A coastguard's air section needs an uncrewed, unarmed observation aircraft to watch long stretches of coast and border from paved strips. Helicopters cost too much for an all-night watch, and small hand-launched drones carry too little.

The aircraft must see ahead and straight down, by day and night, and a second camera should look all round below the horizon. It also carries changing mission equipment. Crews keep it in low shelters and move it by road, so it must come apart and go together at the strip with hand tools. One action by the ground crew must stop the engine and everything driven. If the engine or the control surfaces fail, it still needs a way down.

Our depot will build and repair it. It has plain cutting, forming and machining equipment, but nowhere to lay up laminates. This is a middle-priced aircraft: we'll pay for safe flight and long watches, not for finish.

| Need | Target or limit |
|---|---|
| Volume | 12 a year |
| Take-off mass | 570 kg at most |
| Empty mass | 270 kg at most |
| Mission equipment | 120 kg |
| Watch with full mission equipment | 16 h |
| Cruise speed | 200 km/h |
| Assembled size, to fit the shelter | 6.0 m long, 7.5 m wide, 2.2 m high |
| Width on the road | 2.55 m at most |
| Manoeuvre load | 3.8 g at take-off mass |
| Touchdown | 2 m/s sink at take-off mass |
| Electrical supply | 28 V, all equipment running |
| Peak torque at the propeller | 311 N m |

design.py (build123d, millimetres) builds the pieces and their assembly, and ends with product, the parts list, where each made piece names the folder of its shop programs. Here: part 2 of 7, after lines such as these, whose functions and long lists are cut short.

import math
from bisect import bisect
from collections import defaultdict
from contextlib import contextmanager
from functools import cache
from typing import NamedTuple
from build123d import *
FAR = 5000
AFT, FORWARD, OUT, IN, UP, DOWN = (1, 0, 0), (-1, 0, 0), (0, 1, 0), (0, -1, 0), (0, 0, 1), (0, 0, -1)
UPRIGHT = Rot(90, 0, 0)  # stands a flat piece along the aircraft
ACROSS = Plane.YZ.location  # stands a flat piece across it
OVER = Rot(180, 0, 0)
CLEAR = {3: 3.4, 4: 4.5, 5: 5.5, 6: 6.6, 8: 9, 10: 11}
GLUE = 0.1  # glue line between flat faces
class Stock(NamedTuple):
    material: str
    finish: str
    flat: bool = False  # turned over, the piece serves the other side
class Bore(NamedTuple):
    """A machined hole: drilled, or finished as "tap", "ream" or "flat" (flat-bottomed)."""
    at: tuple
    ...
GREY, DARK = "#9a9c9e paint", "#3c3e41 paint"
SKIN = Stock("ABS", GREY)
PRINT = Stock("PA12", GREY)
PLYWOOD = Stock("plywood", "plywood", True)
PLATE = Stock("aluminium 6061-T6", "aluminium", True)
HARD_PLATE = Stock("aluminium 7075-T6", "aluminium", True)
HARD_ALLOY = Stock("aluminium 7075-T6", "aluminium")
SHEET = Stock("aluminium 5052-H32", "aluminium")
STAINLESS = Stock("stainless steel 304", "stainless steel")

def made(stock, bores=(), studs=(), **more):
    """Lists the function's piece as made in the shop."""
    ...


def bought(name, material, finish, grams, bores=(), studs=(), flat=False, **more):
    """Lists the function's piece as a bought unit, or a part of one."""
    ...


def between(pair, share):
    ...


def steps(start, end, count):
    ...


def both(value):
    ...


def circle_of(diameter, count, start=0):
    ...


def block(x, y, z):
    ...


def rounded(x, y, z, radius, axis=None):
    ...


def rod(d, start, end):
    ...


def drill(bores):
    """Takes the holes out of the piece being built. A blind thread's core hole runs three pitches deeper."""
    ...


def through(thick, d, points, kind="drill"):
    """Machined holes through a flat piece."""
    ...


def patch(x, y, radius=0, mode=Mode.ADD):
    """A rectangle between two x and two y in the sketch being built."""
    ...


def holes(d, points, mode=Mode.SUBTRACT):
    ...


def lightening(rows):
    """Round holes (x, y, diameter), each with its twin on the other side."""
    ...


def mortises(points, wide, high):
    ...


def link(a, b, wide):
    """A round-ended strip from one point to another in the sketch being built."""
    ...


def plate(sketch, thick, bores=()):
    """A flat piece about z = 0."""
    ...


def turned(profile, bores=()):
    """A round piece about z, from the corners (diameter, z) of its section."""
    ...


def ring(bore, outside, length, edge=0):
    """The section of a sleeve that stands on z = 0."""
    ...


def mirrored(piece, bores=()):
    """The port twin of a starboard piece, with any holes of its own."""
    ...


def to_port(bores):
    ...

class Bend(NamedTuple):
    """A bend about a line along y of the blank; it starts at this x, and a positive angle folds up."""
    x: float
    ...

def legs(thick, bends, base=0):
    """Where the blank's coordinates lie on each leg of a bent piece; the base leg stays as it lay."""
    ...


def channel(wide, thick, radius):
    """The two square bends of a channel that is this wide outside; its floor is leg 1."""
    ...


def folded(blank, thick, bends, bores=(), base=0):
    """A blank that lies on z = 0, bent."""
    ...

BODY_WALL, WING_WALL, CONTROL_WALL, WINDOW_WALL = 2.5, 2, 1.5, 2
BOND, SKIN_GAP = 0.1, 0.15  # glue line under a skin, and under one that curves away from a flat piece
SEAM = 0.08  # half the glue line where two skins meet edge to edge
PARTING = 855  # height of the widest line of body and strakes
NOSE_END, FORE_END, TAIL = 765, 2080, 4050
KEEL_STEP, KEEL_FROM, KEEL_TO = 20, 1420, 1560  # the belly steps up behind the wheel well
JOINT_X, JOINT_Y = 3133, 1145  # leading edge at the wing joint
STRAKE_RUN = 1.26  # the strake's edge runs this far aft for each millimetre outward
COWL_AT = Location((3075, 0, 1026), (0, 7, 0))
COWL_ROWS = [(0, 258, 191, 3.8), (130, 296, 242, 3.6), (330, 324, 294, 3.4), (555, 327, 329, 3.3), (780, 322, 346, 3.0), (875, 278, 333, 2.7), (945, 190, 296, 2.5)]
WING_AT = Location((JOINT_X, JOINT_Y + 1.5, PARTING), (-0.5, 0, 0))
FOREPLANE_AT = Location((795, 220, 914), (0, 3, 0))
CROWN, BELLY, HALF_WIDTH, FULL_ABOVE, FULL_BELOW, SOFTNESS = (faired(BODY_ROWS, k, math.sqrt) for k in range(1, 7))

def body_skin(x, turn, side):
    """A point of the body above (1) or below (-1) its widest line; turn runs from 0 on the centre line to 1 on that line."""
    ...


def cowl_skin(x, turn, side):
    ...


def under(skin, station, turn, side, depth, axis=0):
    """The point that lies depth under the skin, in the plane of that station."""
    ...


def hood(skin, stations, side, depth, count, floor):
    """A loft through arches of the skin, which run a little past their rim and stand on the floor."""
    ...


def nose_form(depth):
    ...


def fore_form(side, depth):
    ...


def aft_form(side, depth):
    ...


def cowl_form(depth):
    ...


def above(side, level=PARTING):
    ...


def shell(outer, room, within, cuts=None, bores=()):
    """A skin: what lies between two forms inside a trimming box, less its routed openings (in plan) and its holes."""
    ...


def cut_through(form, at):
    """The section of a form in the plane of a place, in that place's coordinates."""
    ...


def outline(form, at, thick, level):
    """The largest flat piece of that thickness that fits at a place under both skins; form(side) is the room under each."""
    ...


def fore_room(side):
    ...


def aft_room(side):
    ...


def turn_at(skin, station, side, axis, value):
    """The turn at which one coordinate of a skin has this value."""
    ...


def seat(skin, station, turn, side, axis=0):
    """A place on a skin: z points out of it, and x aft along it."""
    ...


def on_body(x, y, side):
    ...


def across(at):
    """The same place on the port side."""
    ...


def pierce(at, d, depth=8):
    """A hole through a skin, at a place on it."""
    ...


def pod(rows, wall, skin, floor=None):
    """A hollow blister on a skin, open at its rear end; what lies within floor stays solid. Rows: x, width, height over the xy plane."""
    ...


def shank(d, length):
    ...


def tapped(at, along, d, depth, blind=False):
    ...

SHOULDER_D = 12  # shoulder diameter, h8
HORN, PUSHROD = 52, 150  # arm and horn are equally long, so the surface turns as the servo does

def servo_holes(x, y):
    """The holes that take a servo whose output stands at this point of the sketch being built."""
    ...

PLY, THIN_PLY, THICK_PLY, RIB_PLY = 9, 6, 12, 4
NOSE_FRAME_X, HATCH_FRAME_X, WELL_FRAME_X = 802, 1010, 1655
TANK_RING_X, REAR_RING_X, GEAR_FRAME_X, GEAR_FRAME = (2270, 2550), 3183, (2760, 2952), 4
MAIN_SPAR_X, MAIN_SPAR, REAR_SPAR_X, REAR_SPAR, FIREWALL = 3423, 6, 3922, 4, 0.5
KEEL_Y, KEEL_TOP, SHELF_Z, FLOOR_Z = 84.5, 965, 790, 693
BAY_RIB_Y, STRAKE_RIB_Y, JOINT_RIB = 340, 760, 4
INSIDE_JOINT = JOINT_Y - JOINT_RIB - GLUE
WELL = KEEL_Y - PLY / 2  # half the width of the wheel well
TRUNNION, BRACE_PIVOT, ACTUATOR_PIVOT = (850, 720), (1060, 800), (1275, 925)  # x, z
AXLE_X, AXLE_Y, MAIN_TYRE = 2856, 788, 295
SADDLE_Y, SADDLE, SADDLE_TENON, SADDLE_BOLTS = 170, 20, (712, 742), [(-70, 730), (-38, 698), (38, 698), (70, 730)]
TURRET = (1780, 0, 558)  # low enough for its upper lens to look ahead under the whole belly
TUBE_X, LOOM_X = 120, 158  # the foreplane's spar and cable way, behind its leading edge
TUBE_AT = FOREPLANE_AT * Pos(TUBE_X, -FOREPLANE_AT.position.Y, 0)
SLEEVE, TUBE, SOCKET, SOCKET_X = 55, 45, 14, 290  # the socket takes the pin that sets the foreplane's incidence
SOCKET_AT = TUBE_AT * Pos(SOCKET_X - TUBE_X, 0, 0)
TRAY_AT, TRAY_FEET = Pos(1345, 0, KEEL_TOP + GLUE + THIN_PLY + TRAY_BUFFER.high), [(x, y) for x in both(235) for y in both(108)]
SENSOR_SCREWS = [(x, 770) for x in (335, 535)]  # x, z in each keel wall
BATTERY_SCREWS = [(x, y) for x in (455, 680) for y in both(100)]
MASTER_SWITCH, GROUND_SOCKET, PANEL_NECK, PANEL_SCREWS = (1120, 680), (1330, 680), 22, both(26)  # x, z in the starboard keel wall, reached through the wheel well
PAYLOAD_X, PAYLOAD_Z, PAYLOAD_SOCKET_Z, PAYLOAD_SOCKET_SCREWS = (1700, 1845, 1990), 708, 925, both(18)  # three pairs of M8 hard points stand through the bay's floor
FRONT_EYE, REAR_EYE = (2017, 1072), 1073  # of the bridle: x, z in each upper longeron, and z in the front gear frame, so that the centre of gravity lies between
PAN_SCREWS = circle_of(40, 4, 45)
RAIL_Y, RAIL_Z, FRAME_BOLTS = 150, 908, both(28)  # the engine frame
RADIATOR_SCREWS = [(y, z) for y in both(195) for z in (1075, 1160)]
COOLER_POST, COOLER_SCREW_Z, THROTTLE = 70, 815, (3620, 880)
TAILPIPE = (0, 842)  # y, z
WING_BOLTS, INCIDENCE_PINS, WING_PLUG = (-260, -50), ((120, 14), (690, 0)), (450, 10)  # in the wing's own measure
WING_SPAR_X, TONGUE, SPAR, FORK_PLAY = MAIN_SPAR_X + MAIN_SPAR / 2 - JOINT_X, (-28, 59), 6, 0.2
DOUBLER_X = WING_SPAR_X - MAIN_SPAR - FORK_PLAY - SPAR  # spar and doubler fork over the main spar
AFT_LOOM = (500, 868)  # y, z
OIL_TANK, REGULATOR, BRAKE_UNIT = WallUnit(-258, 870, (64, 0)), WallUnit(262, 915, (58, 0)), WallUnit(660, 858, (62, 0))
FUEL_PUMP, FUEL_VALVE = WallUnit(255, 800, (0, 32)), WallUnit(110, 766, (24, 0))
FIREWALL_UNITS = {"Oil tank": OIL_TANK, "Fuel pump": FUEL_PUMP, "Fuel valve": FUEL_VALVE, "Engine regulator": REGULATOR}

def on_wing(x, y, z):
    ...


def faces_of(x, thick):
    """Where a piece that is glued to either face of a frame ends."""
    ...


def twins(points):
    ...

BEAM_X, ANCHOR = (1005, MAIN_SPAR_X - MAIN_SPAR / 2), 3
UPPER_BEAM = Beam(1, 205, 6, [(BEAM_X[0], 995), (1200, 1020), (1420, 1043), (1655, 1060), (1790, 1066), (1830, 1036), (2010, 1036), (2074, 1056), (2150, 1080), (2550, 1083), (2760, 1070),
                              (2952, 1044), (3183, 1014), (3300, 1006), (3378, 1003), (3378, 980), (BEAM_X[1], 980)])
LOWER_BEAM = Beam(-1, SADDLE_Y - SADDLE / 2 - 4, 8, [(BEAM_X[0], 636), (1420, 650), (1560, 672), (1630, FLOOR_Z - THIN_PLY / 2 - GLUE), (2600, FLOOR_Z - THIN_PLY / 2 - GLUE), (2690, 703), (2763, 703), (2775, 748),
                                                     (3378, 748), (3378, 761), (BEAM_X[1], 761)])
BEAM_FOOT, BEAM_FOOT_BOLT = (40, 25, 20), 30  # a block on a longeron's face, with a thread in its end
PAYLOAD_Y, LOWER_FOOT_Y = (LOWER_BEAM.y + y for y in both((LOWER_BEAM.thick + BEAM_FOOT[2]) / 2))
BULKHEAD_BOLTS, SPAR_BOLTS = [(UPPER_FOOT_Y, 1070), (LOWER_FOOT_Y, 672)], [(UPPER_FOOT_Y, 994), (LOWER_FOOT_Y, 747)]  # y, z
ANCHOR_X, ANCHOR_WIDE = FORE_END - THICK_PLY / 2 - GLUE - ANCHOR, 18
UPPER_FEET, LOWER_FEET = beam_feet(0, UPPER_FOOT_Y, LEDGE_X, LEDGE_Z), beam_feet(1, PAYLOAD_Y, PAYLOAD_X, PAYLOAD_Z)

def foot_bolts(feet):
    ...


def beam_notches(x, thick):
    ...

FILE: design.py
@made(HARD_PLATE)
def make_upper_longeron():
    with BuildSketch() as beam:
        add(UPPER_BEAM.blank())
        holes(8.2, foot_bolts(UPPER_FEET))
        holes(12, [FRONT_EYE])
    return plate(beam.sketch, UPPER_BEAM.thick)


@made(HARD_PLATE)
def make_lower_longeron():
    """Carries the payload and the main gear's saddle."""
    with BuildSketch() as beam:
        add(LOWER_BEAM.blank())
        holes(8.2, foot_bolts(LOWER_FEET) + [(AXLE_X + x, z) for x, z in SADDLE_BOLTS])
    return plate(beam.sketch, LOWER_BEAM.thick)


# ---------------------------------------------------------------- frames of the forebody
KEEL_TENONS, DECK_TENONS, SHELF_TENONS, FLOOR_TENONS, TENON = (740, 900), (1180, 1500), (400, 640), both(90), 60
STRIP, CHANNEL_Y = 22, 13  # depth of the strips under the centre seams; two of them flank the bridle's rear leg
LONGERON_EDGE, LONGERON_FROM = (222, 335), NOSE_FRAME_X - PLY / 2


def longeron_edge(x):
    return between(LONGERON_EDGE, (x - LONGERON_FROM) / (FORE_END - LONGERON_FROM))


def strake_edge(x):
    return max(LONGERON_EDGE[1], JOINT_Y - 50 + (x - JOINT_X) / STRAKE_RUN)


def floor_mortises():
    """The floor's tenons lie on the lower edge, and thickened glue fills the rest."""
    mortises([(y, FLOOR_Z + (PLY - THIN_PLY) / 2) for y in FLOOR_TENONS], TENON, PLY)


def side_notches(edge):
    """Room for the strips behind the side seams in the frame being drawn."""
    for side in both(1):
        patch((side * (edge - GLUE), side * FAR), [PARTING + z for z in both(THIN_PLY / 2 + GLUE)], mode=Mode.SUBTRACT)


def spine_edge(x):
    return CROWN(x) - STRIP


def keel_edge(x):
    return BELLY(x) + KEEL_STEP + STRIP


def centre_notches(x, thick):
    ends = faces_of(x, thick)
    if x != GEAR_FRAME_X[0]:
        half = CHANNEL_Y + PLY / 2 if x < GEAR_FRAME_X[0] else THIN_PLY / 2
        patch(both(half + GLUE), (min(map(spine_edge, ends)) - GLUE, FAR), mode=Mode.SUBTRACT)
    patch(both(THIN_PLY / 2 + GLUE), (0, max(map(keel_edge, ends)) + GLUE), mode=Mode.SUBTRACT)


def fore_frame(x, thick):
    add(outline(fore_room, Pos(x, 0, 0) * ACROSS, thick, PARTING))
    side_notches(longeron_edge(x - thick / 2))
    if x > BEAM_X[0]:
        beam_notches(x, thick)


@made(PLYWOOD)
def make_nose_frame():
    with BuildSketch() as frame:
        fore_frame(NOSE_FRAME_X, PLY)
        patch(both(WELL + PLY + GLUE), (0, SHELF_Z + GLUE), mode=Mode.SUBTRACT)
        patch(both(WELL - 4), (0, 890), 20, Mode.SUBTRACT)  # the steering servo swings through here
        lightening([(160, 715, 84), (165, 805, 56), (140, 910, 70), (0, 970, 90)])
    return plate(frame.sketch, PLY)


@made(PLYWOOD)
def make_hatch_frame():
    with BuildSketch() as frame:
        fore_frame(HATCH_FRAME_X, PLY)
        patch(both(WELL + PLY + GLUE), (0, KEEL_TOP - 10 + GLUE), mode=Mode.SUBTRACT)
        lightening([(168, 715, 90), (175, 805, 56), (165, 910, 76), (0, 1020, 76), (105, 1010, 50)])
    return plate(frame.sketch, PLY)


WELL_FRAME_HOLES = through(PLY, CLEAR[4], [(y, PAYLOAD_SOCKET_Z) for y in PAYLOAD_SOCKET_SCREWS])


@made(PLYWOOD)
def make_well_frame():
    with BuildSketch() as frame:
        fore_frame(WELL_FRAME_X, PLY)
        mortises([(y, z) for y in both(KEEL_Y) for z in KEEL_TENONS], PLY, TENON)
        floor_mortises()
        lightening([(205, 790, 130), (195, 925, 76), (0, 820, 110), (0, 1048, 110), (140, 1035, 84)])
    return plate(frame.sketch, PLY, WELL_FRAME_HOLES)


POWER_WAY, LOOM_WAY, RING_WAYS = (331, 826), (332, 888), (367, 440)  # y, z in the bulkhead; y in the two tank rings


@made(PLYWOOD)
def make_tank_bulkhead():
    with BuildSketch() as frame:
        fore_frame(FORE_END, THICK_PLY)
        centre_notches(FORE_END, THICK_PLY)
        floor_mortises()
        holes(CLEAR[8], twins(BULKHEAD_BOLTS))
        lightening([(222, 885, 140), (0, 1030, 120), (0, 755, 90), (*POWER_WAY, 28), (*LOOM_WAY, 28)])
    return plate(frame.sketch, THICK_PLY)


@made(HARD_PLATE)
def make_parachute_anchor():
    """Ties the upper longeron to the lower one at the bridle's front eye, so that the plywood doesn't carry the opening shock."""
    ends = [(0, 0), (math.dist(*BULKHEAD_BOLTS), 0)]
    with BuildSketch() as strap:
        link(*ends, ANCHOR_WIDE)
        holes(8.2, ends)
    return plate(strap.sketch, ANCHOR)


SHELF = (280, 705)
BUSH_SEAT, PLY_PLAY = 18, 0.8  # a bush or pin passes the plywood with this play, and is carried by the plate behind it
KEEL_WALL_HOLES = through(PLY, CLEAR[5], [(x + dx, z) for x, z in (MASTER_SWITCH, GROUND_SOCKET) for dx in PANEL_SCREWS])


@made(PLYWOOD)
def make_keel_wall():
    step, end = faces_of(NOSE_FRAME_X, PLY)[1], faces_of(WELL_FRAME_X, PLY)[0]
    with BuildSketch() as wall:
        add(outline(fore_room, Pos(0, KEEL_Y, 0) * UPRIGHT, PLY, PARTING))
        patch((step, end), (0, KEEL_TOP), mode=Mode.INTERSECT)
        Polygon((step, 610), (step, SHELF_Z), (SHELF[0], SHELF_Z), (SHELF[0], SHELF_Z - 45), (NOSE_END, 610), align=None)
        for z in KEEL_TENONS:
            patch((end, end + PLY), (z - TENON / 2, z + TENON / 2))
        for xs, z, high in ((DECK_TENONS, KEEL_TOP, THIN_PLY), (SHELF_TENONS, SHELF_Z, PLY)):
            for x in xs:
                patch((x - TENON / 2, x + TENON / 2), (z, z + high))
        patch(faces_of(HATCH_FRAME_X, PLY), (KEEL_TOP - 10, FAR), mode=Mode.SUBTRACT)
        holes(SLEEVE + 2 * GLUE, [(TUBE_AT.position.X, TUBE_AT.position.Z)])
        holes(SOCKET + 2 * GLUE, [(SOCKET_AT.position.X, SOCKET_AT.position.Z)])
        holes(BUSH_SEAT + PLY_PLAY, [TRUNNION])
        holes(BRACE_SHAFT + PLY_PLAY, [BRACE_PIVOT])
        holes(CLEAR[10], [ACTUATOR_PIVOT])
        holes(CLEAR[6], SENSOR_SCREWS)
        holes(PANEL_NECK + 1, [MASTER_SWITCH, GROUND_SOCKET])
        holes(150, [(1215, 770), (1470, 800)])
        holes(70, [(690, 715), (950, 800)])
    return plate(wall.sketch, PLY, KEEL_WALL_HOLES)


@made(PLYWOOD)
def make_nose_shelf():
    with BuildSketch() as shelf:
        patch(SHELF, both(KEEL_Y + 30), 10)
        mortises([(x, y) for x in SHELF_TENONS for y in both(KEEL_Y)], TENON, PLY)
        holes(CLEAR[6], BATTERY_SCREWS)
        holes(90, [(SHELF_TENONS[0], 0)])
    return plate(shelf.sketch, PLY)


DECK_Z, DECK_LOOM = KEEL_TOP + GLUE + THIN_PLY / 2, 185


@made(PLYWOOD)
def make_equipment_deck():
    with BuildSketch() as deck:
        add(outline(fore_room, Pos(0, 0, DECK_Z), THIN_PLY, PARTING))
        patch((faces_of(HATCH_FRAME_X, PLY)[1], faces_of(WELL_FRAME_X, PLY)[0]), both(FAR), mode=Mode.INTERSECT)
        mortises([(x, y) for x in DECK_TENONS for y in both(KEEL_Y)], TENON, PLY)
        holes(CLEAR[4], [(TRAY_AT.position.X + x, y) for x, y in TRAY_FEET])
        for y in both(DECK_LOOM):
            patch((1075, 1300), (y - 38, y + 38), 30, Mode.SUBTRACT)
            patch((1350, 1610), (y - 45, y + 45), 30, Mode.SUBTRACT)
    return plate(deck.sketch, THIN_PLY)


@made(PLYWOOD)
def make_parachute_floor():
    start, end = faces_of(WELL_FRAME_X, PLY)[1], faces_of(FORE_END, THICK_PLY)[0]
    with BuildSketch() as floor:
        add(outline(fore_room, Pos(0, 0, FLOOR_Z), THIN_PLY, PARTING))
        patch((start, end), both(FAR), mode=Mode.INTERSECT)
        for y in FLOOR_TENONS:
            patch((start - PLY, end + THICK_PLY), (y - TENON / 2, y + TENON / 2))
        holes(CLEAR[4], [(TURRET[0] + x, y) for x, y in PAN_SCREWS])
        holes(18, [TURRET[:2]])
        mortises([(x, y) for x in PAYLOAD_X for y in both(PAYLOAD_Y)], *BEAM_FOOT[1:])
        for y in both(LOWER_FOOT_Y):
            patch((ANCHOR_X - 1, FAR), (y - ANCHOR_WIDE, y + ANCHOR_WIDE), mode=Mode.SUBTRACT)
        holes(120, [(1920, y) for y in both(70)])
        holes(90, [(1760, y) for y in both(90)])
    return plate(floor.sketch, THIN_PLY)


def waterline(room):
    """The room for a strip behind the side seam."""
    return cut_through(room(-1), Pos(0, 0, PARTING - THIN_PLY / 2))


@made(PLYWOOD)
def make_longeron():
    with BuildSketch() as strip:
        add(waterline(fore_room))
        ends = LONGERON_FROM, FORE_END - GLUE
        Polygon(*[(x, longeron_edge(x)) for x in ends], (ends[1], FAR), (ends[0], FAR), align=None, mode=Mode.INTERSECT)
    return plate(strip.sketch, THIN_PLY)


# ---------------------------------------------------------------- tanks and the frames round them
class Tank(NamedTuple):
    x: tuple
    z: float
    wide: float  # half
    high: float  # half


TANK_WALL, TANK_ROUND, TANK_PAD, TANK_FULL, REAR_PADS = 4, 25, 15, 3, 3
TANK_PLAY, TANK_COLLAR = (8, 5), 20  # the frames stand clear of a moulding's width and height; foam collars on their faces carry it
FRONT_TANK = Tank((FORE_END + THICK_PLY / 2 + TANK_PAD, GEAR_FRAME_X[0] - GEAR_FRAME / 2 - TANK_PAD), 885, 315, 180)
REAR_TANK = Tank((GEAR_FRAME_X[0] + GEAR_FRAME / 2 + TANK_PAD, MAIN_SPAR_X - MAIN_SPAR / 2 - REAR_PADS * TANK_PAD), 878, 450, 124)
FILLER, FILLER_NECK, FILLER_HOLE = (2670, -70), 60, 36
FUEL_HOSE, LINK_HOSE, SPIGOT_LONG, FITTING_Y = 12, 25, 30, 34
FILLER_TOP = on_body(FILLER[0], -FILLER[1] + FILLER_NECK / 2, 1).position.Z - 7


def tank_port(tank, x, y, side):
    """A place on a tank's crown (1) or floor (-1); z points out of it, and x to the other tank."""
    return Pos(x, y, tank.z + side * tank.high) * Rot(90 - 90 * side, 0, 0 if tank is FRONT_TANK else 180)


# The rear tank's floor lies higher and drains into the front tank, whose sump is the lowest point and near the middle of the fuel
LINKS, VENTS = ([tank_port(tank, x, side * FITTING_Y, side) for tank, x in ((FRONT_TANK, 2670), (REAR_TANK, 2850))] for side in both(1))
SUMP_AT, SUMP_HOLE, SUMP_OUTLET, SUMP_SOCKET = tank_port(FRONT_TANK, 2660, 45, -1), 36, (42, 0, 15), (0, -32, 15)
FEED_WAY = [(GEAR_FRAME_X[0], 692), (GEAR_FRAME_X[1], 718), (REAR_RING_X + 40, 724), (REAR_TANK.x[1] - 30, 742)]  # x, z of the hose behind the sump


def fitting_holes(k):
    return [pierce(at, hose - 6)._replace(kind="flat") for at, hose in ((LINKS[k], LINK_HOSE), (VENTS[k], FUEL_HOSE))]


FRONT_TANK_HOLES = [Bore((*FILLER, FILLER_TOP), DOWN, FILLER_HOLE, 8, "flat"), pierce(SUMP_AT, SUMP_HOLE)._replace(kind="flat"), *fitting_holes(0)]
REAR_TANK_HOLES = fitting_holes(1)


def tank_section(tank, depth):
    """A crowned oval, in y and z."""
    points = []
    for c, s in circle_of(2, 40):
        reach = (abs(c) ** TANK_FULL + abs(s) ** TANK_FULL) ** (-1 / TANK_FULL)
        points.append(((tank.wide - depth) * s * reach, tank.z - (tank.high - depth) * c * reach))
    return Face(Wire([Edge.make_spline(points, periodic=True)]))


def tank_form(tank, depth):
    body = Solid.extrude(tank_section(tank, depth).moved(Pos(tank.x[0] + depth, 0, 0) * ACROSS), (tank.x[1] - tank.x[0] - 2 * depth, 0, 0))
    with BuildPart() as form:
        add(body.fillet(TANK_ROUND - depth, [e for face in body.faces().filter_by(Plane.YZ) for e in face.edges()]))
        if tank is FRONT_TANK:
            neck = rod(FILLER_NECK - 2 * depth, (*FILLER, tank.z), (*FILLER, FILLER_TOP - depth))
            add(neck.fillet(8 - depth, neck.edges().sort_by(Axis.Z)[-1:]))
            fillet(form.edges().filter_by(GeomType.BSPLINE).sort_by(lambda e: math.dist(FILLER, tuple(e.center())[:2]))[0], 3 + depth)
    return form.part


@made(Stock("HDPE", "white plastic"))
def make_front_tank():
    return shell(tank_form(FRONT_TANK, 0), tank_form(FRONT_TANK, TANK_WALL), block(*[both(FAR)] * 3), bores=FRONT_TANK_HOLES)


@made(Stock("HDPE", "white plastic"))
def make_rear_tank():
    return shell(tank_form(REAR_TANK, 0), tank_form(REAR_TANK, TANK_WALL), block(*[both(FAR)] * 3), bores=REAR_TANK_HOLES)


FOAM = Stock("foam", "dark grey foam", True)


@made(FOAM)
def make_tank_pad():
    with BuildSketch() as pad:
        Circle(55)
    return plate(pad.sketch, TANK_PAD)


def tank_collar(tank, wide):
    add(tank_section(tank, -wide))
    add(tank_section(tank, -GLUE), mode=Mode.SUBTRACT)


@made(FOAM)
def make_front_tank_collar():
    with BuildSketch() as collar:
        tank_collar(FRONT_TANK, 20)
    return plate(collar.sketch, TANK_COLLAR)


@made(FOAM)
def make_rear_tank_collar():
    """Also lies on the lower longerons."""
    with BuildSketch() as collar:
        tank_collar(REAR_TANK, 18)
        for side in both(1):
            patch([side * y for y in (LOWER_BEAM.y - LOWER_BEAM.thick, SADDLE_Y + SADDLE / 2 + 2)], (0, LOWER_BEAM.inner(REAR_RING_X) + GLUE), mode=Mode.SUBTRACT)
        UPPER_BEAM._replace(thick=UPPER_BEAM.thick + 4).notches(REAR_RING_X, 3 * TANK_COLLAR)
    return plate(collar.sketch, TANK_COLLAR)


def spigot_end(hose):
    return SPIGOT_LONG, 0, hose / 2 + 5


def elbow(hose):
    end = spigot_end(hose)
    corner, bore = (0, 0, end[2]), hose - 6
    with BuildPart() as fitting:
        add([turned([(0, 0), (hose + 16, 0), (hose + 16, 4), (hose + 2, 4), (hose + 2, hose + 6), (0, hose + 6)]), rod(hose, corner, end)])
        add([rod(bore, (0, 0, 0), (0, 0, hose + 3)), rod(bore - 1, corner, end)], mode=Mode.SUBTRACT)
    return fitting.part


@bought("spin-weld tank elbow with a barb and clip for 19 mm hose", "HDPE", "white plastic", 25)
def make_link_elbow():
    return elbow(LINK_HOSE)


@bought("spin-weld tank elbow with a barb and clip for 8 mm hose", "HDPE", "white plastic", 8)
def make_vent_elbow():
    return elbow(FUEL_HOSE)


@bought("spin-weld fuel sump with barb, screw-in strainer, drain valve and 330 mm level probe 28 V", "HDPE", "white plastic", 160)
def make_fuel_sump():
    middle = (0, 0, SUMP_OUTLET[2])
    with BuildPart() as sump:
        add([turned([(0, 0), (64, 0), (64, 4), (50, 4), (50, 32), (14, 32), (14, 40), (0, 40)]), rod(FUEL_HOSE, middle, SUMP_OUTLET), rod(8, middle, SUMP_SOCKET)])
        add([rod(42, (0, 0, 0), (0, 0, 28)), rod(8, middle, SUMP_OUTLET)], mode=Mode.SUBTRACT)
        add(rod(8, (0, 0, 30), (0, 0, -330)))
    return sump.part


FILLER_CAP = 44


@bought("vented expanding fuel cap for a 36 mm neck", "aluminium and NBR rubber", "aluminium", 90)
def make_filler_cap():
    return turned([(0, -14), (FILLER_HOLE, -14), (FILLER_HOLE, 0), (FILLER_CAP, 0), (FILLER_CAP, 15), (FILLER_CAP - 8, 20), (0, 20)])


FILLER_AT = Pos(*FILLER, FILLER_TOP)


@made(PRINT)
def make_filler_scupper():
    """Bedded in sealant on the neck and under the skin, so that spilt fuel and rain run off outside."""
    neck, mouth, outside = FILLER_NECK + 0.4, FILLER_CAP + 3, FILLER_NECK + 10
    with BuildPart() as cup:
        add(turned([(neck, -16), (outside, -16), (outside, 30), (mouth, 30), (mouth, GLUE), (neck, GLUE)]))
        add(aft_room(1).moved(FILLER_AT.inverse()), mode=Mode.INTERSECT)
    return cup.part


def aft_frame(x, thick, tank=None):
    add(outline(aft_room, Pos(x, 0, 0) * ACROSS, thick, PARTING))
    patch(both(min(strake_edge(x) + 20, INSIDE_JOINT)), (0, FAR), mode=Mode.INTERSECT)
    centre_notches(x, thick)
    beam_notches(x, thick)
    if x < JOINT_X:
        side_notches(strake_edge(x - thick / 2))
    if tank:
        add(tank_section(tank._replace(wide=tank.wide + TANK_PLAY[0], high=tank.high + TANK_PLAY[1]), 0), mode=Mode.SUBTRACT)
    if tank is REAR_TANK:
        patch(both(LOWER_BEAM.y + LOWER_BEAM.thick / 2 + GLUE), (0, tank.z), mode=Mode.SUBTRACT)


def cowl_notches(y, floor):
    for side in both(1):
        patch((side * y[0], side * y[1]), (floor, FAR), 4, Mode.SUBTRACT)


@made(PLYWOOD)
def make_front_tank_ring():
    with BuildSketch() as frame:
        aft_frame(TANK_RING_X[0], THIN_PLY, FRONT_TANK)
        lightening([(RING_WAYS[0], z, 34) for _, z in (POWER_WAY, LOOM_WAY)])
    return plate(frame.sketch, THIN_PLY)


@made(PLYWOOD)
def make_middle_tank_ring():
    with BuildSketch() as frame:
        aft_frame(TANK_RING_X[1], THIN_PLY, FRONT_TANK)
        lightening([(RING_WAYS[1], AFT_LOOM[1], 100)])
    return plate(frame.sketch, THIN_PLY)


GEAR_FRAME_WINDOWS = [[(70, 1060), (250, 1048), (335, 1020), (335, 735), (222, 712)], [(360, 1010), (450, 978), (560, 925), (560, 830), (450, 785), (360, 745)]]


@made(HARD_PLATE)
def make_front_gear_frame():
    """A truss from the saddles up to the upper longerons and the bridle's rear eye."""
    with BuildSketch() as windows:
        for corners in GEAR_FRAME_WINDOWS:
            Polygon(*corners[::-1], align=None)
        mirror(about=Plane.YZ)
        Polygon((-120, 750), (120, 750), (90, 828), (-90, 828), align=None)
        fillet(windows.vertices(), 12)
    with BuildSketch() as frame:
        aft_frame(GEAR_FRAME_X[0], GEAR_FRAME)
        add(windows.sketch, mode=Mode.SUBTRACT)
        mortises([(y, sum(SADDLE_TENON) / 2) for y in both(SADDLE_Y)], SADDLE, SADDLE_TENON[1] - SADDLE_TENON[0])
        for y, z, d in ((-FITTING_Y, 712, 42), (FITTING_Y, 1045, 30), (SUMP_AT.position.Y, FEED_WAY[0][1], 20), (0, REAR_EYE, 14)):
            holes(d, [(y, z)])
        lightening([(635, 875, 96), (730, 872, 64), (0, 990, 60)])
    return plate(frame.sketch, GEAR_FRAME)


@made(PLYWOOD)
def make_rear_gear_frame():
    with BuildSketch() as frame:
        aft_frame(GEAR_FRAME_X[1], THICK_PLY, REAR_TANK)
        lightening([(*AFT_LOOM, 60), (640, 882, 130), (790, 882, 90)])
    return plate(frame.sketch, THICK_PLY)


@made(PLYWOOD)
def make_belly_former():
    """Backs the seam of the skins between the lower longerons."""
    x, z = FEED_WAY[1]
    with BuildSketch() as former:
        add(outline(aft_room, Pos(x, 0, 0) * ACROSS, THICK_PLY, PARTING))
        patch(both(LOWER_BEAM.y - LOWER_BEAM.thick / 2 - GLUE), (0, LOWER_BEAM.inner(x)), mode=Mode.INTERSECT)
        centre_notches(x, THICK_PLY)
        holes(20, [(SUMP_AT.position.Y, z)])
    return plate(former.sketch, THICK_PLY)


@made(PLYWOOD)
def make_rear_tank_ring():
    with BuildSketch() as frame:
        aft_frame(REAR_RING_X, THIN_PLY, REAR_TANK)
        cowl_notches((280, 300), 1007)
        lightening([(*AFT_LOOM, 60), (625, 872, 130), (785, 876, 120), (935, 877, 100), (1055, 872, 64)])
    return plate(frame.sketch, THIN_PLY)


def centre_strip(edge, ends, outside, y=0, thick=THIN_PLY):
    with BuildSketch() as strip:
        with BuildLine():
            inner = Spline([(x, edge(x)) for x in steps(*ends, 14)])
            Polyline(inner @ 1, (ends[1], outside), (ends[0], outside), inner @ 0)
        make_face()
        add(outline(aft_room, rib_at(y), thick, PARTING), mode=Mode.INTERSECT)
    return plate(strip.sketch, thick)


STRIPS_X = FORE_END - THICK_PLY / 2, *faces_of(GEAR_FRAME_X[0], GEAR_FRAME), faces_of(MAIN_SPAR_X, MAIN_SPAR)[0]


@made(PLYWOOD)
def make_channel_strip():
    return centre_strip(spine_edge, STRIPS_X[:2], FAR, CHANNEL_Y, PLY)


@made(PLYWOOD)
def make_spine_strip():
    return centre_strip(spine_edge, STRIPS_X[2:], FAR)


@made(PLYWOOD)
def make_keel_strip():
    return centre_strip(keel_edge, STRIPS_X[::3], 0)


@made(PLYWOOD)
def make_strake_strip():
    start, end = FORE_END + GLUE, JOINT_X + 20
    knee = JOINT_X + (LONGERON_EDGE[1] + 50 - JOINT_Y) * STRAKE_RUN
    with BuildSketch() as strip:
        add(waterline(aft_room))
        Polygon(*[(x, strake_edge(x)) for x in (start, knee, end)], *[(x, INSIDE_JOINT) for x in (end, start)], align=None, mode=Mode.INTERSECT)
    return plate(strip.sketch, THIN_PLY)


# ---------------------------------------------------------------- cowl cleats
COWL_WALL, CLEAT, CLEAT_WIDE, CLEAT_FOOT = 2, 4, 16, 12
FRONT_CLEAT, REAR_CLEAT = Bend(26, 89, 4), Bend(26, 64, 4)


def cleat_eye(bend):
    """The tapped hole on the outside of a cleat's flange."""
    return legs(CLEAT, [bend])[1] * Pos(bend.x + bend.allowance(CLEAT) + 10, 0, 0) * OVER


def cleat_holes(bend):
    eye = cleat_eye(bend)
    return [tapped(tuple(eye.position), tuple(-eye.z_axis.direction), 4, CLEAT)]


def cleat_blank(bend):
    with BuildSketch() as blank:
        patch((0, bend.x + bend.allowance(CLEAT) + 18), both(CLEAT_WIDE / 2), 3)
        holes(CLEAR[5], [(CLEAT_FOOT, 0)])
    return blank.sketch


def cleat_place(bend, face, way, height):
    """A cleat whose foot lies on a spar's face and whose flange lies in the cowl, and the place of its screw on the cowl."""
    eye = cleat_eye(bend).position
    station = face - COWL_AT.position.X
    for _ in range(6):
        spot = seat(cowl_skin, station, turn_at(cowl_skin, station, 1, 2, height), 1)
        under_skin = COWL_AT * spot * Pos(0, 0, -COWL_WALL - 2 * SKIN_GAP)
        station += face + way * eye.Z - under_skin.position.X
    normal = under_skin.z_axis.direction
    outward = Vector(0, normal.Y, normal.Z).normalized()
    return Plane(Vector(face, under_skin.position.Y, under_skin.position.Z) - outward * eye.X, x_dir=outward, z_dir=(way, 0, 0)).location, spot


FRONT_CLEATS = [cleat_place(FRONT_CLEAT, MAIN_SPAR_X + MAIN_SPAR / 2, 1, height) for height in (55, 115)]
REAR_CLEATS = [cleat_place(REAR_CLEAT, REAR_SPAR_X - REAR_SPAR / 2, -1, 50)]


@made(SHEET, cleat_holes(FRONT_CLEAT))
def make_front_cleat():
    return folded(cleat_blank(FRONT_CLEAT), CLEAT, [FRONT_CLEAT], cleat_holes(FRONT_CLEAT))


@made(SHEET, cleat_holes(REAR_CLEAT))
def make_rear_cleat():
    return folded(cleat_blank(REAR_CLEAT), CLEAT, [REAR_CLEAT], cleat_holes(REAR_CLEAT))


def cleat_screws(cleats):
    feet = [(at * Pos(CLEAT_FOOT, 0, 0)).position for at, _ in cleats]
    return [(side * p.Y, p.Z) for p in feet for side in both(1)]


# ---------------------------------------------------------------- centre section
RIB_TENON, JOINT_TENON, COWL_NOTCH, COWL_NOTCH_Z = (842, 868), (849, 861), (310, 334), 976
SHIELD, FIREWALL_X = 0.4, MAIN_SPAR_X + MAIN_SPAR / 2 + FIREWALL  # stainless sheet lines the engine bay's sides and floor
SHIELD_Y, BAY_WALL = BAY_RIB_Y - THIN_PLY / 2 - GLUE - SHIELD / 2, THIN_PLY + GLUE + SHIELD
FRAME_HOLES = [(y + dy, RAIL_Z) for y in both(RAIL_Y) for dy in FRAME_BOLTS]
UNIT_HOLES = [at for unit in FIREWALL_UNITS.values() for at in unit.screws()]
WING_BOLT_POINTS = [on_wing(WING_SPAR_X, y, sum(TONGUE) / 2) for y in WING_BOLTS]
MAIN_SPAR_HOLES = through(MAIN_SPAR, 5, cleat_screws(FRONT_CLEATS), "tap") + through(MAIN_SPAR, 6, UNIT_HOLES + twins(BRAKE_UNIT.screws()), "tap")
MAIN_SPAR_HOLES += through(MAIN_SPAR, SHOULDER_D, [(side * p.Y, p.Z) for p in WING_BOLT_POINTS for side in both(1)], "ream")


def rib_mortises():
    mortises([(side * y, sum(RIB_TENON) / 2) for y in (BAY_RIB_Y, STRAKE_RIB_Y) for side in both(1)], THIN_PLY, RIB_TENON[1] - RIB_TENON[0])


def firewall_holes():
    holes(CLEAR[8], FRAME_HOLES + twins(SPAR_BOLTS))
    holes(FUEL_HOSE + 1, [FUEL_VALVE[:2]])


@made(HARD_PLATE, MAIN_SPAR_HOLES)
def make_main_spar():
    arch = [(310, 960), (310, 1040), (297, 1105), (205, 1212)]  # frames the radiator
    with BuildSketch() as spar:
        add(outline(aft_room, Pos(MAIN_SPAR_X, 0, 0) * ACROSS, MAIN_SPAR, PARTING))
        patch(both(INSIDE_JOINT), (0, FAR), mode=Mode.INTERSECT)
        patch(both(JOINT_Y), [PARTING + z for z in TONGUE])
        Polygon(*arch, *[(-y, z) for y, z in reversed(arch)], align=None)
        cowl_notches(COWL_NOTCH, COWL_NOTCH_Z)
        patch(both(172), (1048, 1188), 10, Mode.SUBTRACT)
        rib_mortises()
        firewall_holes()
        holes(CLEAR[6], RADIATOR_SCREWS)
        lightening([(0, 792, 76), (168, 822, 70), (88, 842, 66), (405, 866, 96), (AFT_LOOM[0] + 15, AFT_LOOM[1] - 4, 96), (0, 975, 50), (85, 968, 66), (250, 966, 50), (240, 1075, 60)])
    return plate(spar.sketch, MAIN_SPAR, MAIN_SPAR_HOLES)


@made(STAINLESS._replace(flat=True))
def make_firewall():
    with BuildSketch() as wall:
        add(outline(aft_room, Pos(MAIN_SPAR_X + MAIN_SPAR / 2 + FIREWALL / 2, 0, 0) * ACROSS, FIREWALL + 2, PARTING))
        patch(both(SHIELD_Y + SHIELD / 2), (0, FAR), mode=Mode.INTERSECT)
        cowl_notches((COWL_NOTCH[0], BAY_RIB_Y + 10), COWL_NOTCH_Z)
        firewall_holes()
        holes(CLEAR[6], UNIT_HOLES)
    return plate(wall.sketch, FIREWALL)


@made(HARD_PLATE)
def make_rear_spar():
    with BuildSketch() as spar:
        add(outline(aft_room, Pos(REAR_SPAR_X, 0, 0) * ACROSS, REAR_SPAR, PARTING))
        patch(both(INSIDE_JOINT), (0, FAR), mode=Mode.INTERSECT)
        patch(both(JOINT_Y), JOINT_TENON)
        for y, z in cleat_screws(REAR_CLEATS):
            link((y, z), (y, RAIL_Z), 24)
        cowl_notches((288, 310), 915)
        rib_mortises()
        holes(CLEAR[8], FRAME_HOLES)
        holes(CLEAR[6], [(y, COOLER_SCREW_Z) for y in both(COOLER_POST)])
        holes(CLEAR[5], cleat_screws(REAR_CLEATS))
        lightening([(*TAILPIPE, 80), (150, 840, 70), (255, 855, 80)])  # the cooling air leaves here
    return plate(spar.sketch, REAR_SPAR)


def centre_rib(y):
    start, end = faces_of(MAIN_SPAR_X, MAIN_SPAR)[1], faces_of(REAR_SPAR_X, REAR_SPAR)[0]
    add(outline(aft_room, Pos(0, y, 0) * UPRIGHT, THIN_PLY, PARTING))
    patch((start, end), (0, FAR), mode=Mode.INTERSECT)
    patch((start - MAIN_SPAR, end + REAR_SPAR), RIB_TENON)


THROTTLE_AT, THROTTLE_TURN = Pos(THROTTLE[0], BAY_RIB_Y + THIN_PLY / 2, THROTTLE[1]) * UPRIGHT, Rot(0, 0, -90)  # its arm points forward
CABLE_STOP = (THROTTLE[0] - HORN, THROTTLE[1] + 42)  # x, z of the screw of the cleat that holds the throttle cable's sheath
CABLE_STOP_AT = Plane((CABLE_STOP[0], SHIELD_Y - SHIELD / 2, CABLE_STOP[1] - CLEAT_FOOT), x_dir=UP, z_dir=IN).location
BAY_LOOM, STRAKE_LOOM = (3520, 868), (JOINT_X + WING_PLUG[0], 862)


def bay_wall_holes():
    servo_holes(*THROTTLE)
    holes(44, [BAY_LOOM])
    holes(CLEAR[5], [CABLE_STOP])


@made(PLYWOOD)
def make_engine_bay_rib():
    with BuildSketch() as rib:
        centre_rib(BAY_RIB_Y)
        bay_wall_holes()
    return plate(rib.sketch, THIN_PLY)


@made(STAINLESS._replace(flat=True))
def make_side_shield():
    """The port one's spare holes, and the cable ways, are stopped with fire sealant."""
    with BuildSketch() as sheet:
        add(outline(aft_room, rib_at(SHIELD_Y), SHIELD + 2, PARTING))
        patch((FIREWALL_X + GLUE, faces_of(REAR_SPAR_X, REAR_SPAR)[0]), (0, FAR), mode=Mode.INTERSECT)
        bay_wall_holes()
    return plate(sheet.sketch, SHIELD)


FIRE_TRAY_AT, FIRE_TRAY_LONG, FIRE_TRAY_RIM = Location((FIREWALL_X + 2, 0, 747), (0, -6.6, -90)), 494, 14
FIRE_TRAY_BENDS = channel(2 * (SHIELD_Y - SHIELD / 2 - GLUE), SHIELD, 1)


def fire_tray_blank():
    bend = FIRE_TRAY_BENDS[1]
    with BuildSketch() as blank:
        patch(both(bend.x + bend.allowance(SHIELD) + FIRE_TRAY_RIM), (0, FIRE_TRAY_LONG))
        for side in both(1):
            patch([side * LOWER_FOOT_Y + y for y in both(11)], both(40), 4, Mode.SUBTRACT)  # passes a longeron's screw
            patch([side * COOLER_POST + y for y in both(11)], [FIRE_TRAY_LONG + x for x in both(22)], 4, Mode.SUBTRACT)
    return blank.sketch


@made(STAINLESS)
def make_fire_tray():
    return folded(fire_tray_blank(), SHIELD, FIRE_TRAY_BENDS, base=1)


FRAME_NUT = 8
FRAME_NUT_HOLES = through(FRAME_NUT, 8, [(y, 0) for y in FRAME_BOLTS], "tap")


@made(HARD_PLATE, FRAME_NUT_HOLES)
def make_frame_nut_plate():
    """Lets the engine's frame be unscrewed from behind."""
    with BuildSketch() as strip:
        link(*[(y, 0) for y in FRAME_BOLTS], 20)
    return plate(strip.sketch, FRAME_NUT, FRAME_NUT_HOLES)


@made(PLYWOOD)
def make_strake_rib():
    with BuildSketch() as rib:
        centre_rib(STRAKE_RIB_Y)
        for x, z, d in ((3490, 860, 70), (*STRAKE_LOOM, 66), (3675, 856, 54), (3760, 855, 40)):
            holes(d, [(x, z)])
    return plate(rib.sketch, THIN_PLY)


PLUG, PIN_PLATE = 22, 4  # the wing's connector; the plates that carry the incidence pins
PIN_PLATE_HOLE, NUT_PLATE, NUT_PLATE_HIGH = through(PIN_PLATE, 10.1, [(0, 0)], "ream"), 12, 30
# The front pin has a reamed hole and the rear one a slot; the bolt holes are reamed in line with the wing on its pins
FRONT_PIN, REAR_PIN = (on_wing(x, JOINT_Y - JOINT_RIB / 2 - WING_AT.position.Y, z) for x, z in INCIDENCE_PINS)
JOINT_RIB_HOLE, PIN_SLOT = through(JOINT_RIB, 10.1, [(FRONT_PIN.X, FRONT_PIN.Z)], "ream"), (14, 10.1)


@made(HARD_PLATE)
def make_pin_plate():
    with BuildSketch() as disc:
        Circle(17)
    return plate(disc.sketch, PIN_PLATE, PIN_PLATE_HOLE)

def joint_rib_blank():
    front = JOINT_X + DOUBLER_X - 0.5
    with BuildSketch() as rib:
        add(outline(aft_room, Pos(0, JOINT_Y - JOINT_RIB / 2, 0) * UPRIGHT, JOINT_RIB, PARTING))
        patch((JOINT_X + 12, TAIL - 30), (0, FAR), mode=Mode.INTERSECT)
        patch((front, JOINT_X + WING_SPAR_X + SPAR + 0.5), (PARTING + TONGUE[0] - GLUE, PARTING + TONGUE[1] + 2 * GLUE), mode=Mode.SUBTRACT)
        patch((front - NUT_PLATE, front + 1), [PARTING + sum(TONGUE) / 2 + z for z in both(NUT_PLATE_HIGH / 2 + 1)], mode=Mode.SUBTRACT)
        mortises([(REAR_SPAR_X, PARTING)], REAR_SPAR + GLUE, JOINT_TENON[1] - JOINT_TENON[0])
        holes(PLUG + 2 * GLUE, [(JOINT_X + WING_PLUG[0], on_wing(0, 0, WING_PLUG[1]).Z)])
        for x, z, d in ((3200, 866, 44), (3305, 871, 56), (3365, 871, 50), (3480, 868, 60), (3540, 865, 44), (3640, 859, 56), (3705, 856, 46), (3765, 855, 36)):
            holes(d, [(x, z)])
    return rib.sketch


@made(HARD_PLATE)
def make_joint_rib():
    """Takes the wing's twist from its two pins into the two centre spars."""
    with BuildSketch() as rib:
        add(joint_rib_blank())
        with Locations((REAR_PIN.X, REAR_PIN.Z)):
            Rectangle(*PIN_SLOT, mode=Mode.SUBTRACT)
    return plate(rib.sketch, JOINT_RIB, JOINT_RIB_HOLE)


NUT_PLATE_HOLES = through(NUT_PLATE, 10, [(y, 0) for y in WING_BOLTS], "tap")


@made(HARD_PLATE, NUT_PLATE_HOLES)
def make_wing_nut_plate():
    with BuildSketch() as strip:
        link(*[(y, 0) for y in WING_BOLTS], NUT_PLATE_HIGH)
    return plate(strip.sketch, NUT_PLATE, NUT_PLATE_HOLES)


# ---------------------------------------------------------------- body skins, hatches and cowl
class Hatch(NamedTuple):
    x: tuple
    y: tuple
    side: int
    lugs: tuple  # their y, on the front and on the rear edge


EQUIPMENT_HATCH = Hatch((1060, 1622), both(150), 1, (-110, 0, 110))
PARACHUTE_HATCH = Hatch((1790, 2050), both(200), 1, both(110))  # also opens the payload bay
PARACHUTE_PIN = 1805, -40  # x, y of the safety pin, which goes in through the closed hatch
BRIDLE_COVER = Hatch((2052, 2790), both(CHANNEL_Y - 1), 1, ())  # tacked on its edges, so that the bridle peels it off
FUEL_HATCH = Hatch((2590, 2730), (14, 140), -1, (40, 115))  # under the sump and the link hose
SERVICE_HATCH = Hatch((3462, 3700), (370, 730), -1, (420, 680))  # under a brake unit and the throttle servo
BOLT_HATCH = Hatch((3462, 3660), (850, 1110), -1, (890, 1050))
HATCH_GAP, ROUTED, LUG, LUG_WIDE, WIDE_LUG, LUG_LONG, LUG_EYE = 1, 3.2, 5, 12, 26, 42, 12
LUG_HOLE = through(LUG, 4, [(-LUG_EYE, 0)], "tap")
WELL_SLOT = (815, 1600), both(60)
TURRET_HOLE, VENT = 110, (858, 623)
NOSE_TURNS = ((0.35, 1), (0.85, 1), (0.3, -1))  # where the nose cone is screwed on


def lug_plate(wide):
    with BuildSketch() as lug:
        RectangleRounded(LUG_LONG, wide, 3)
    return plate(lug.sketch, LUG, LUG_HOLE)


@made(PLATE, LUG_HOLE)
def make_hatch_lug():
    return lug_plate(LUG_WIDE)


@made(PLATE, LUG_HOLE)
def make_servo_hatch_lug():
    return lug_plate(WIDE_LUG)


def lug_places(hatch):
    """Places on the hatch's edges, with x pointing away from it."""
    return [(on_body(x, y, hatch.side) if y >= 0 else across(on_body(x, -y, hatch.side))) * Rot(0, 0, turn) for x, turn in zip(hatch.x, (180, 0)) for y in hatch.lugs]


def lug_holes(places):
    return [pierce(at * Pos(-LUG_EYE, 0, 0), CLEAR[4]) for at in places]


NOSE_LUGS = [seat(body_skin, NOSE_END, turn, side) for turn, side in NOSE_TURNS]
PYLON_X, BOOM_AT, BOOM, BOOM_WALL, BOOM_LONG = (121, 253), Location((225, 0, 955), (0, -91.7, 0)), 16, 1.5, 485
ROD_AERIAL_AT, PUCK_AT = on_body(110, 0, -1), on_body(705, 0, 1)
FRONT_WHIP_AT, REAR_WHIP_AT, STOP_AT = on_body(785, 0, 1), on_body(1699, 0, 1), on_body(1764, 0, 1)
RELEASE_WHIP_AT = on_body(1720, 100, 1)
LENSES, PYLON_BORE = (335, 36), (238, 4.5)
PYLON_HALF, NOSE_CAMERA, NOSE_CAMERA_SCREWS, NOSE_CAMERA_LEAD = (BOOM + 6) / 2, ((126, 232), (895, 937)), [(x, 916) for x in (150, 198)], (222, 905)  # x, z
NOSE_CAMERA_HOLES = [tapped((x, PYLON_HALF, z), OUT, 4, 10) for x, z in NOSE_CAMERA_SCREWS]
STATIC_LINE = 4.3  # from the boom's axis, on which the pitot line lies
NOSE_HOLES = lug_holes(NOSE_LUGS) + [pierce(ROD_AERIAL_AT, CLEAR[4]), pierce(PUCK_AT, CLEAR[8]), Bore((*LENSES, 590), UP, 50, 30, "flat"), Bore((*PYLON_BORE, 900), DOWN, 6, 25), Bore((NOSE_CAMERA_LEAD[0], 0, 900), DOWN, 6, 25)]
FOREPLANE_LOOM = FOREPLANE_AT * Pos(LOOM_X, 0, 0)
FOREBODY_TOP_HOLES = [Bore((at.position.X, 275, at.position.Z), IN, d, 45, kind) for at, d, kind in ((TUBE_AT, TUBE + 1, "flat"), (FOREPLANE_LOOM, 12, "flat"), (SOCKET_AT, SOCKET + 2 * GLUE, "ream"))]
FOREBODY_TOP_HOLES += to_port(FOREBODY_TOP_HOLES) + [pierce(FRONT_WHIP_AT, CLEAR[8]), pierce(REAR_WHIP_AT, CLEAR[8]), pierce(RELEASE_WHIP_AT, CLEAR[8]), pierce(STOP_AT, 16.5)]
FOREBODY_BOTTOM_HOLES = to_port([pierce(seat(body_skin, VENT[0], turn_at(body_skin, VENT[0], -1, 2, VENT[1]), -1), 30, 12)._replace(kind="flat")])
INLET_X, INLET_HOLE = 2018, 24
FOREBODY_BOTTOM_HOLES.append(pierce(on_body(INLET_X, 0, -1), INLET_HOLE))  # cooling air from the belly inlet
BRAKE_HOSE = (2912, 380)
LOWER_WAIST_HOLES = [pierce(on_body(*BRAKE_HOSE, -1), 14), pierce(on_body(2110, 30, -1), 6)]  # the second drains the tank bay
LOWER_QUARTER_HOLES = [pierce(on_body(FIREWALL_X + 5, 30, -1), 8)]  # drains the engine bay at its lowest point
FILLER_OPENING = [Bore((*FILLER, FILLER_TOP + 20), DOWN, FILLER_CAP + 3, 25, "flat")]


def hatch_opening(hatch):
    """Routed with a little radius in each corner."""
    x, y = [(low - HATCH_GAP, high + HATCH_GAP) for low, high in (hatch.x, hatch.y)]
    patch(x, y, ROUTED)


def hatch_cover(hatch, form, bores=()):
    return shell(form(hatch.side, 0), form(hatch.side, BODY_WALL), block(hatch.x, hatch.y, above(hatch.side)), bores=[*lug_holes(lug_places(hatch)), *bores])


@made(SKIN)
def make_starboard_nose_half():
    return shell(nose_form(0), nose_form(BODY_WALL), block((-10, NOSE_END - 2 * SEAM), (SEAM, FAR), (0, FAR)), bores=NOSE_HOLES)


@made(SKIN)
def make_port_nose_half():
    return mirrored(make_starboard_nose_half())


WINDOW_AT, WINDOW_LONG = Location((128, 0, 612), (0, -9, 0)), 335


def window_form(depth):
    return hood(body_skin, steps(70 - depth, 520 + depth, 14), -1, depth - WINDOW_WALL - BOND, 14, 800 + depth).moved(WINDOW_AT.inverse())


PANE, PANE_THICK = 44, 3  # a pane of its own before each lens
PANES_AT = [WINDOW_AT.inverse() * at * Pos(0, 0, BOND + WINDOW_WALL) for at in (on_body(*LENSES, -1), across(on_body(*LENSES, -1)))]
WINDOW_HOLES = [pierce(at, PANE)._replace(kind="flat") for at in PANES_AT]


@made(Stock("PC", "#17181a plastic"))
def make_chin_window():
    return shell(window_form(0), window_form(WINDOW_WALL), block((-30, WINDOW_LONG), both(FAR), (-FAR, 0)), bores=WINDOW_HOLES)


@bought("germanium window 44 x 3, hard carbon coated, for 3 to 12 um", "germanium", "black glass", 24)
def make_thermal_pane():
    return turned(ring(0, PANE - 2 * GLUE, PANE_THICK, 0.3))


@bought("optical glass window 44 x 3, anti-reflection coated", "glass", "clear", 11)
def make_day_pane():
    return turned(ring(0, PANE - 2 * GLUE, PANE_THICK, 0.2))


def forebody_top_cuts():
    with BuildSketch() as cuts:
        hatch_opening(EQUIPMENT_HATCH)
        hatch_opening(PARACHUTE_HATCH)
        patch((PARACHUTE_HATCH.x[1], FORE_END + 20), both(CHANNEL_Y))
    return cuts.sketch


def forebody_bottom_cuts():
    with BuildSketch() as cuts:
        patch(*WELL_SLOT, 25)
        holes(TURRET_HOLE, [TURRET[:2]], Mode.ADD)
    return cuts.sketch


def forebody(side, cuts, bores):
    return shell(fore_form(side, 0), fore_form(side, BODY_WALL), block((NOSE_END, FORE_END - SEAM), both(FAR), above(side)), cuts, bores)


@made(SKIN)
def make_forebody_top():
    return forebody(1, forebody_top_cuts(), FOREBODY_TOP_HOLES)


@made(SKIN)
def make_forebody_bottom():
    return forebody(-1, forebody_bottom_cuts(), FOREBODY_BOTTOM_HOLES)


@made(SKIN)
def make_equipment_hatch():
    return hatch_cover(EQUIPMENT_HATCH, fore_form)


HATCH_FLANGE, HATCH_FLANGE_WALL = (15, 18), 2  # under the skin and under the hatch, which lies on a bead of silicone
HATCH_FLANGE_DEEP = BODY_WALL + BOND + HATCH_FLANGE_WALL


def round_hatch(by):
    return [(low - by, high + by) for low, high in (EQUIPMENT_HATCH.x, EQUIPMENT_HATCH.y)]


def hatch_flange_cuts():
    with BuildSketch() as cuts:
        patch(*round_hatch(-HATCH_FLANGE[1]), ROUTED)
    return cuts.sketch


@made(SKIN)
def make_hatch_flange():
    return shell(fore_room(1), fore_form(1, HATCH_FLANGE_DEEP), block(*round_hatch(HATCH_FLANGE[0]), above(1)), hatch_flange_cuts(), lug_holes(lug_places(EQUIPMENT_HATCH)))


def spine_form(depth):
    return hood(body_skin, steps(BRIDLE_COVER.x[0] - 20 - depth, BRIDLE_COVER.x[1] + 20 + depth, 16), 1, depth, 26, PARTING - 50 - depth)


@made(SKIN)
def make_bridle_cover():
    return shell(spine_form(0), spine_form(BODY_WALL), block(BRIDLE_COVER.x, BRIDLE_COVER.y, above(1)))


@made(SKIN)
def make_parachute_hatch():
    return hatch_cover(PARACHUTE_HATCH, fore_form, [Bore((*PARACHUTE_PIN, 1145), DOWN, 10, 20)])


@made(SKIN)
def make_starboard_bolt_hatch():
    return hatch_cover(BOLT_HATCH, aft_form)


@made(SKIN)
def make_port_bolt_hatch():
    return mirrored(make_starboard_bolt_hatch())


@made(SKIN)
def make_starboard_fuel_hatch():
    return hatch_cover(FUEL_HATCH, aft_form)


@made(SKIN)
def make_port_fuel_hatch():
    return mirrored(make_starboard_fuel_hatch())


@made(SKIN)
def make_starboard_service_hatch():
    return hatch_cover(SERVICE_HATCH, aft_form)


@made(SKIN)
def make_port_service_hatch():
    return mirrored(make_starboard_service_hatch())


COWL_LONG, COWL_SLOT, COWL_GAP = COWL_ROWS[-1][0], 10, 3


def upper_quarter_cuts():
    """The slot in which the cowl's rim stands, and the engine bay behind the main spar."""
    def rim(start, end, gap):
        points = [COWL_AT * Pos(under(cowl_skin, s, 1, 1, -gap)) for s in steps(start, end, 20)]
        return [(p.position.X, p.position.Y) for p in points]

    bay = MAIN_SPAR_X - MAIN_SPAR / 2 - 0.5
    with BuildSketch() as cuts:
        with BuildLine():
            outside = Spline(rim(-7, COWL_LONG + 6, COWL_GAP))
            inside = Spline(rim(-7, (bay - COWL_AT.position.X) / COWL_AT.x_axis.direction.X, COWL_GAP - COWL_SLOT))
            Line(outside @ 0, inside @ 0)
            Polyline(inside @ 1, (bay, -20), (TAIL + 20, -20), (TAIL + 20, (outside @ 1).Y - 30), outside @ 1)
        make_face()
        fillet(cuts.vertices().sort_by(Axis.X)[:2], ROUTED)
    return cuts.sketch


def upper_waist_cuts():
    with BuildSketch() as cuts:
        hatch_opening(BRIDLE_COVER)
    return cuts.sketch


def lower_waist_cuts():
    with BuildSketch() as cuts:
        patch((GEAR_FRAME_X[0] + 8, GEAR_FRAME_X[1] - 8), [SADDLE_Y + y for y in both(SADDLE / 2 + 1)], ROUTED)
        hatch_opening(FUEL_HATCH)
    return cuts.sketch


def lower_quarter_cuts():
    with BuildSketch() as cuts:
        hatch_opening(BOLT_HATCH)
        hatch_opening(SERVICE_HATCH)
        patch((REAR_SPAR_X + REAR_SPAR / 2, TAIL + 40), both(90), ROUTED)  # leaves the tailpipe in the open
        patch([REAR_SPAR_X + x for x in both(24)], [COOLER_POST + y for y in both(11)], ROUTED)
    return cuts.sketch


# The aft body's skins meet on the rear gear frame, under the paint, so that each fits the forming machine
WAIST, QUARTER = (FORE_END + SEAM, GEAR_FRAME_X[1] - SEAM), (GEAR_FRAME_X[1] + SEAM, TAIL)


def aft_skin(side, x, cuts=None, bores=()):
    return shell(aft_form(side, 0), aft_form(side, BODY_WALL), block(x, (SEAM, JOINT_Y), above(side)), cuts, bores)


@made(SKIN)
def make_starboard_upper_waist():
    return aft_skin(1, WAIST, upper_waist_cuts())


@made(SKIN)
def make_port_upper_waist():
    return mirrored(make_starboard_upper_waist(), FILLER_OPENING)


@made(SKIN)
def make_starboard_lower_waist():
    return aft_skin(-1, WAIST, lower_waist_cuts(), LOWER_WAIST_HOLES)


@made(SKIN)
def make_port_lower_waist():
    return mirrored(make_starboard_lower_waist())


@made(SKIN)
def make_starboard_upper_quarter():
    return aft_skin(1, QUARTER, upper_quarter_cuts())


@made(SKIN)
def make_port_upper_quarter():
    return mirrored(make_starboard_upper_quarter())


@made(SKIN)
def make_starboard_lower_quarter():
    return aft_skin(-1, QUARTER, lower_quarter_cuts(), LOWER_QUARTER_HOLES)


@made(SKIN)
def make_port_lower_quarter():
    return mirrored(make_starboard_lower_quarter())


LOUVRE_AT = seat(cowl_skin, 640, turn_at(cowl_skin, 640, 1, 2, 98), 1) * Rot(0, 0, -7)
LOUVRE_SUNK = 14
COWL_HOLES = [pierce(spot, CLEAR[4]) for _, spot in FRONT_CLEATS + REAR_CLEATS] + [pierce(LOUVRE_AT * Pos(x, 0, 0), 36, 12)._replace(kind="flat") for x in (-10, 45)]
COWL_HOLES += to_port(COWL_HOLES)


@made(SKIN._replace(material="PC"), inside="black paint")  # bears the engine's heat
def make_cowl():
    return shell(cowl_form(0), cowl_form(COWL_WALL), block((0, COWL_LONG), both(FAR), (0, FAR)), bores=COWL_HOLES)


@made(PRINT)
def make_starboard_cowl_louvre():
    base = LOUVRE_AT * Pos(0, 0, -LOUVRE_SUNK)
    return pod([(-100, 54, 22), (-50, 59, 32), (20, 60, 35), (100, 60, 35)], 2, cowl_form(-BOND).moved(base.inverse()))


@made(PRINT)
def make_port_cowl_louvre():
    return mirrored(make_starboard_cowl_louvre())


INLET_AT = on_body(INLET_X, 0, -1) * Pos(0, 0, -8) * Rot(0, 0, 180)


@made(PRINT)
def make_belly_inlet():
    wall = 4
    skin, floor = (hood(body_skin, steps(INLET_X - 90, INLET_X + 90, 8), -1, -BOND - depth, 14, PARTING + 50).moved(INLET_AT.inverse()) for depth in (0, wall))
    with BuildPart() as inlet:
        add(pod([(-54, 50, 18), (0, 62, 26), (54, 66, 33)], wall, skin, floor))
        add(rod(INLET_HOLE, (0, 0, 0), (0, 0, 15)), mode=Mode.SUBTRACT)
    return inlet.part


PYLON_AT = Pos(sum(PYLON_X) / 2, 0, BOOM_AT.position.Z)


@made(PRINT)
def make_boom_pylon():
    here = PYLON_AT.inverse()
    with BuildPart() as pylon:
        with BuildSketch(Plane.XY.offset(14)):
            SlotOverall(PYLON_X[1] - PYLON_X[0], BOOM + 6)
        extrude(amount=-170)
        fillet(pylon.edges().group_by(Axis.Z)[-1], 6)
        add(hood(body_skin, steps(90, 290, 10), 1, -BOND, 14, 600).moved(here), mode=Mode.SUBTRACT)
        add(rod(BOOM + 0.3, (0, 0, 0), (0, 0, BOOM_LONG)).moved(here * BOOM_AT), mode=Mode.SUBTRACT)
        add(rounded((BOOM_AT.position.X - 12, PYLON_BORE[0] + 6), both(8), (800, BOOM_AT.position.Z + 5), 2).moved(here), mode=Mode.SUBTRACT)  # for the air lines
        x, z = NOSE_CAMERA_LEAD
        add([rod(CLEAR[4], (a, -20, b), (a, 20, b)).moved(here) for a, b in NOSE_CAMERA_SCREWS] + [rod(6, (x, 0, z), (x, 20, z)).moved(here)], mode=Mode.SUBTRACT)
    return pylon.part


@bought("day and thermal camera 28 V 6 W in a sealed case, fed through its coaxial cable", "aluminium", "black anodised aluminium", 380, NOSE_CAMERA_HOLES)
def make_nose_camera():
    """Looks ahead from the pylon's starboard side."""
    (x, z), y = NOSE_CAMERA, PYLON_HALF + 21
    front, middle = x[0] - 8, sum(z) / 2
    with BuildPart() as camera:
        add(rounded(x, (PYLON_HALF, PYLON_HALF + 42), z, 5, Axis.X))
        add(rod(38, (front, y, middle), (x[0] + 10, y, middle)))
        add([rod(d, (front, y, middle + up), (front + 2, y, middle + up)) for d, up in ((18, 7), (12, -10))], mode=Mode.SUBTRACT)
        drill(NOSE_CAMERA_HOLES)
    return camera.part


@made(HARD_ALLOY._replace(finish=GREY))
def make_boom():
    return turned(ring(BOOM - 2 * BOOM_WALL, BOOM, BOOM_LONG))


@bought("pitot-static probe 8 x 200 with 13 mm shank", "stainless steel", "stainless steel", 60)
def make_air_data_probe():
    return turned([(4, -30), (BOOM - 2 * BOOM_WALL - GLUE, -30), (BOOM - 2 * BOOM_WALL - GLUE, 0), (BOOM, 0), (8, 25), (8, 192), (4.5, 202), (3, 202), (3, -20), (4, -20)])


def aerial(stud, profile):
    """Stands on a skin by a threaded stud that carries its socket."""
    return turned([(0, -12), *shank(stud, 12), *profile, (0, profile[-1][1])])


def stud(d):
    return [tapped((0, 0, 0), DOWN, d, 12)]
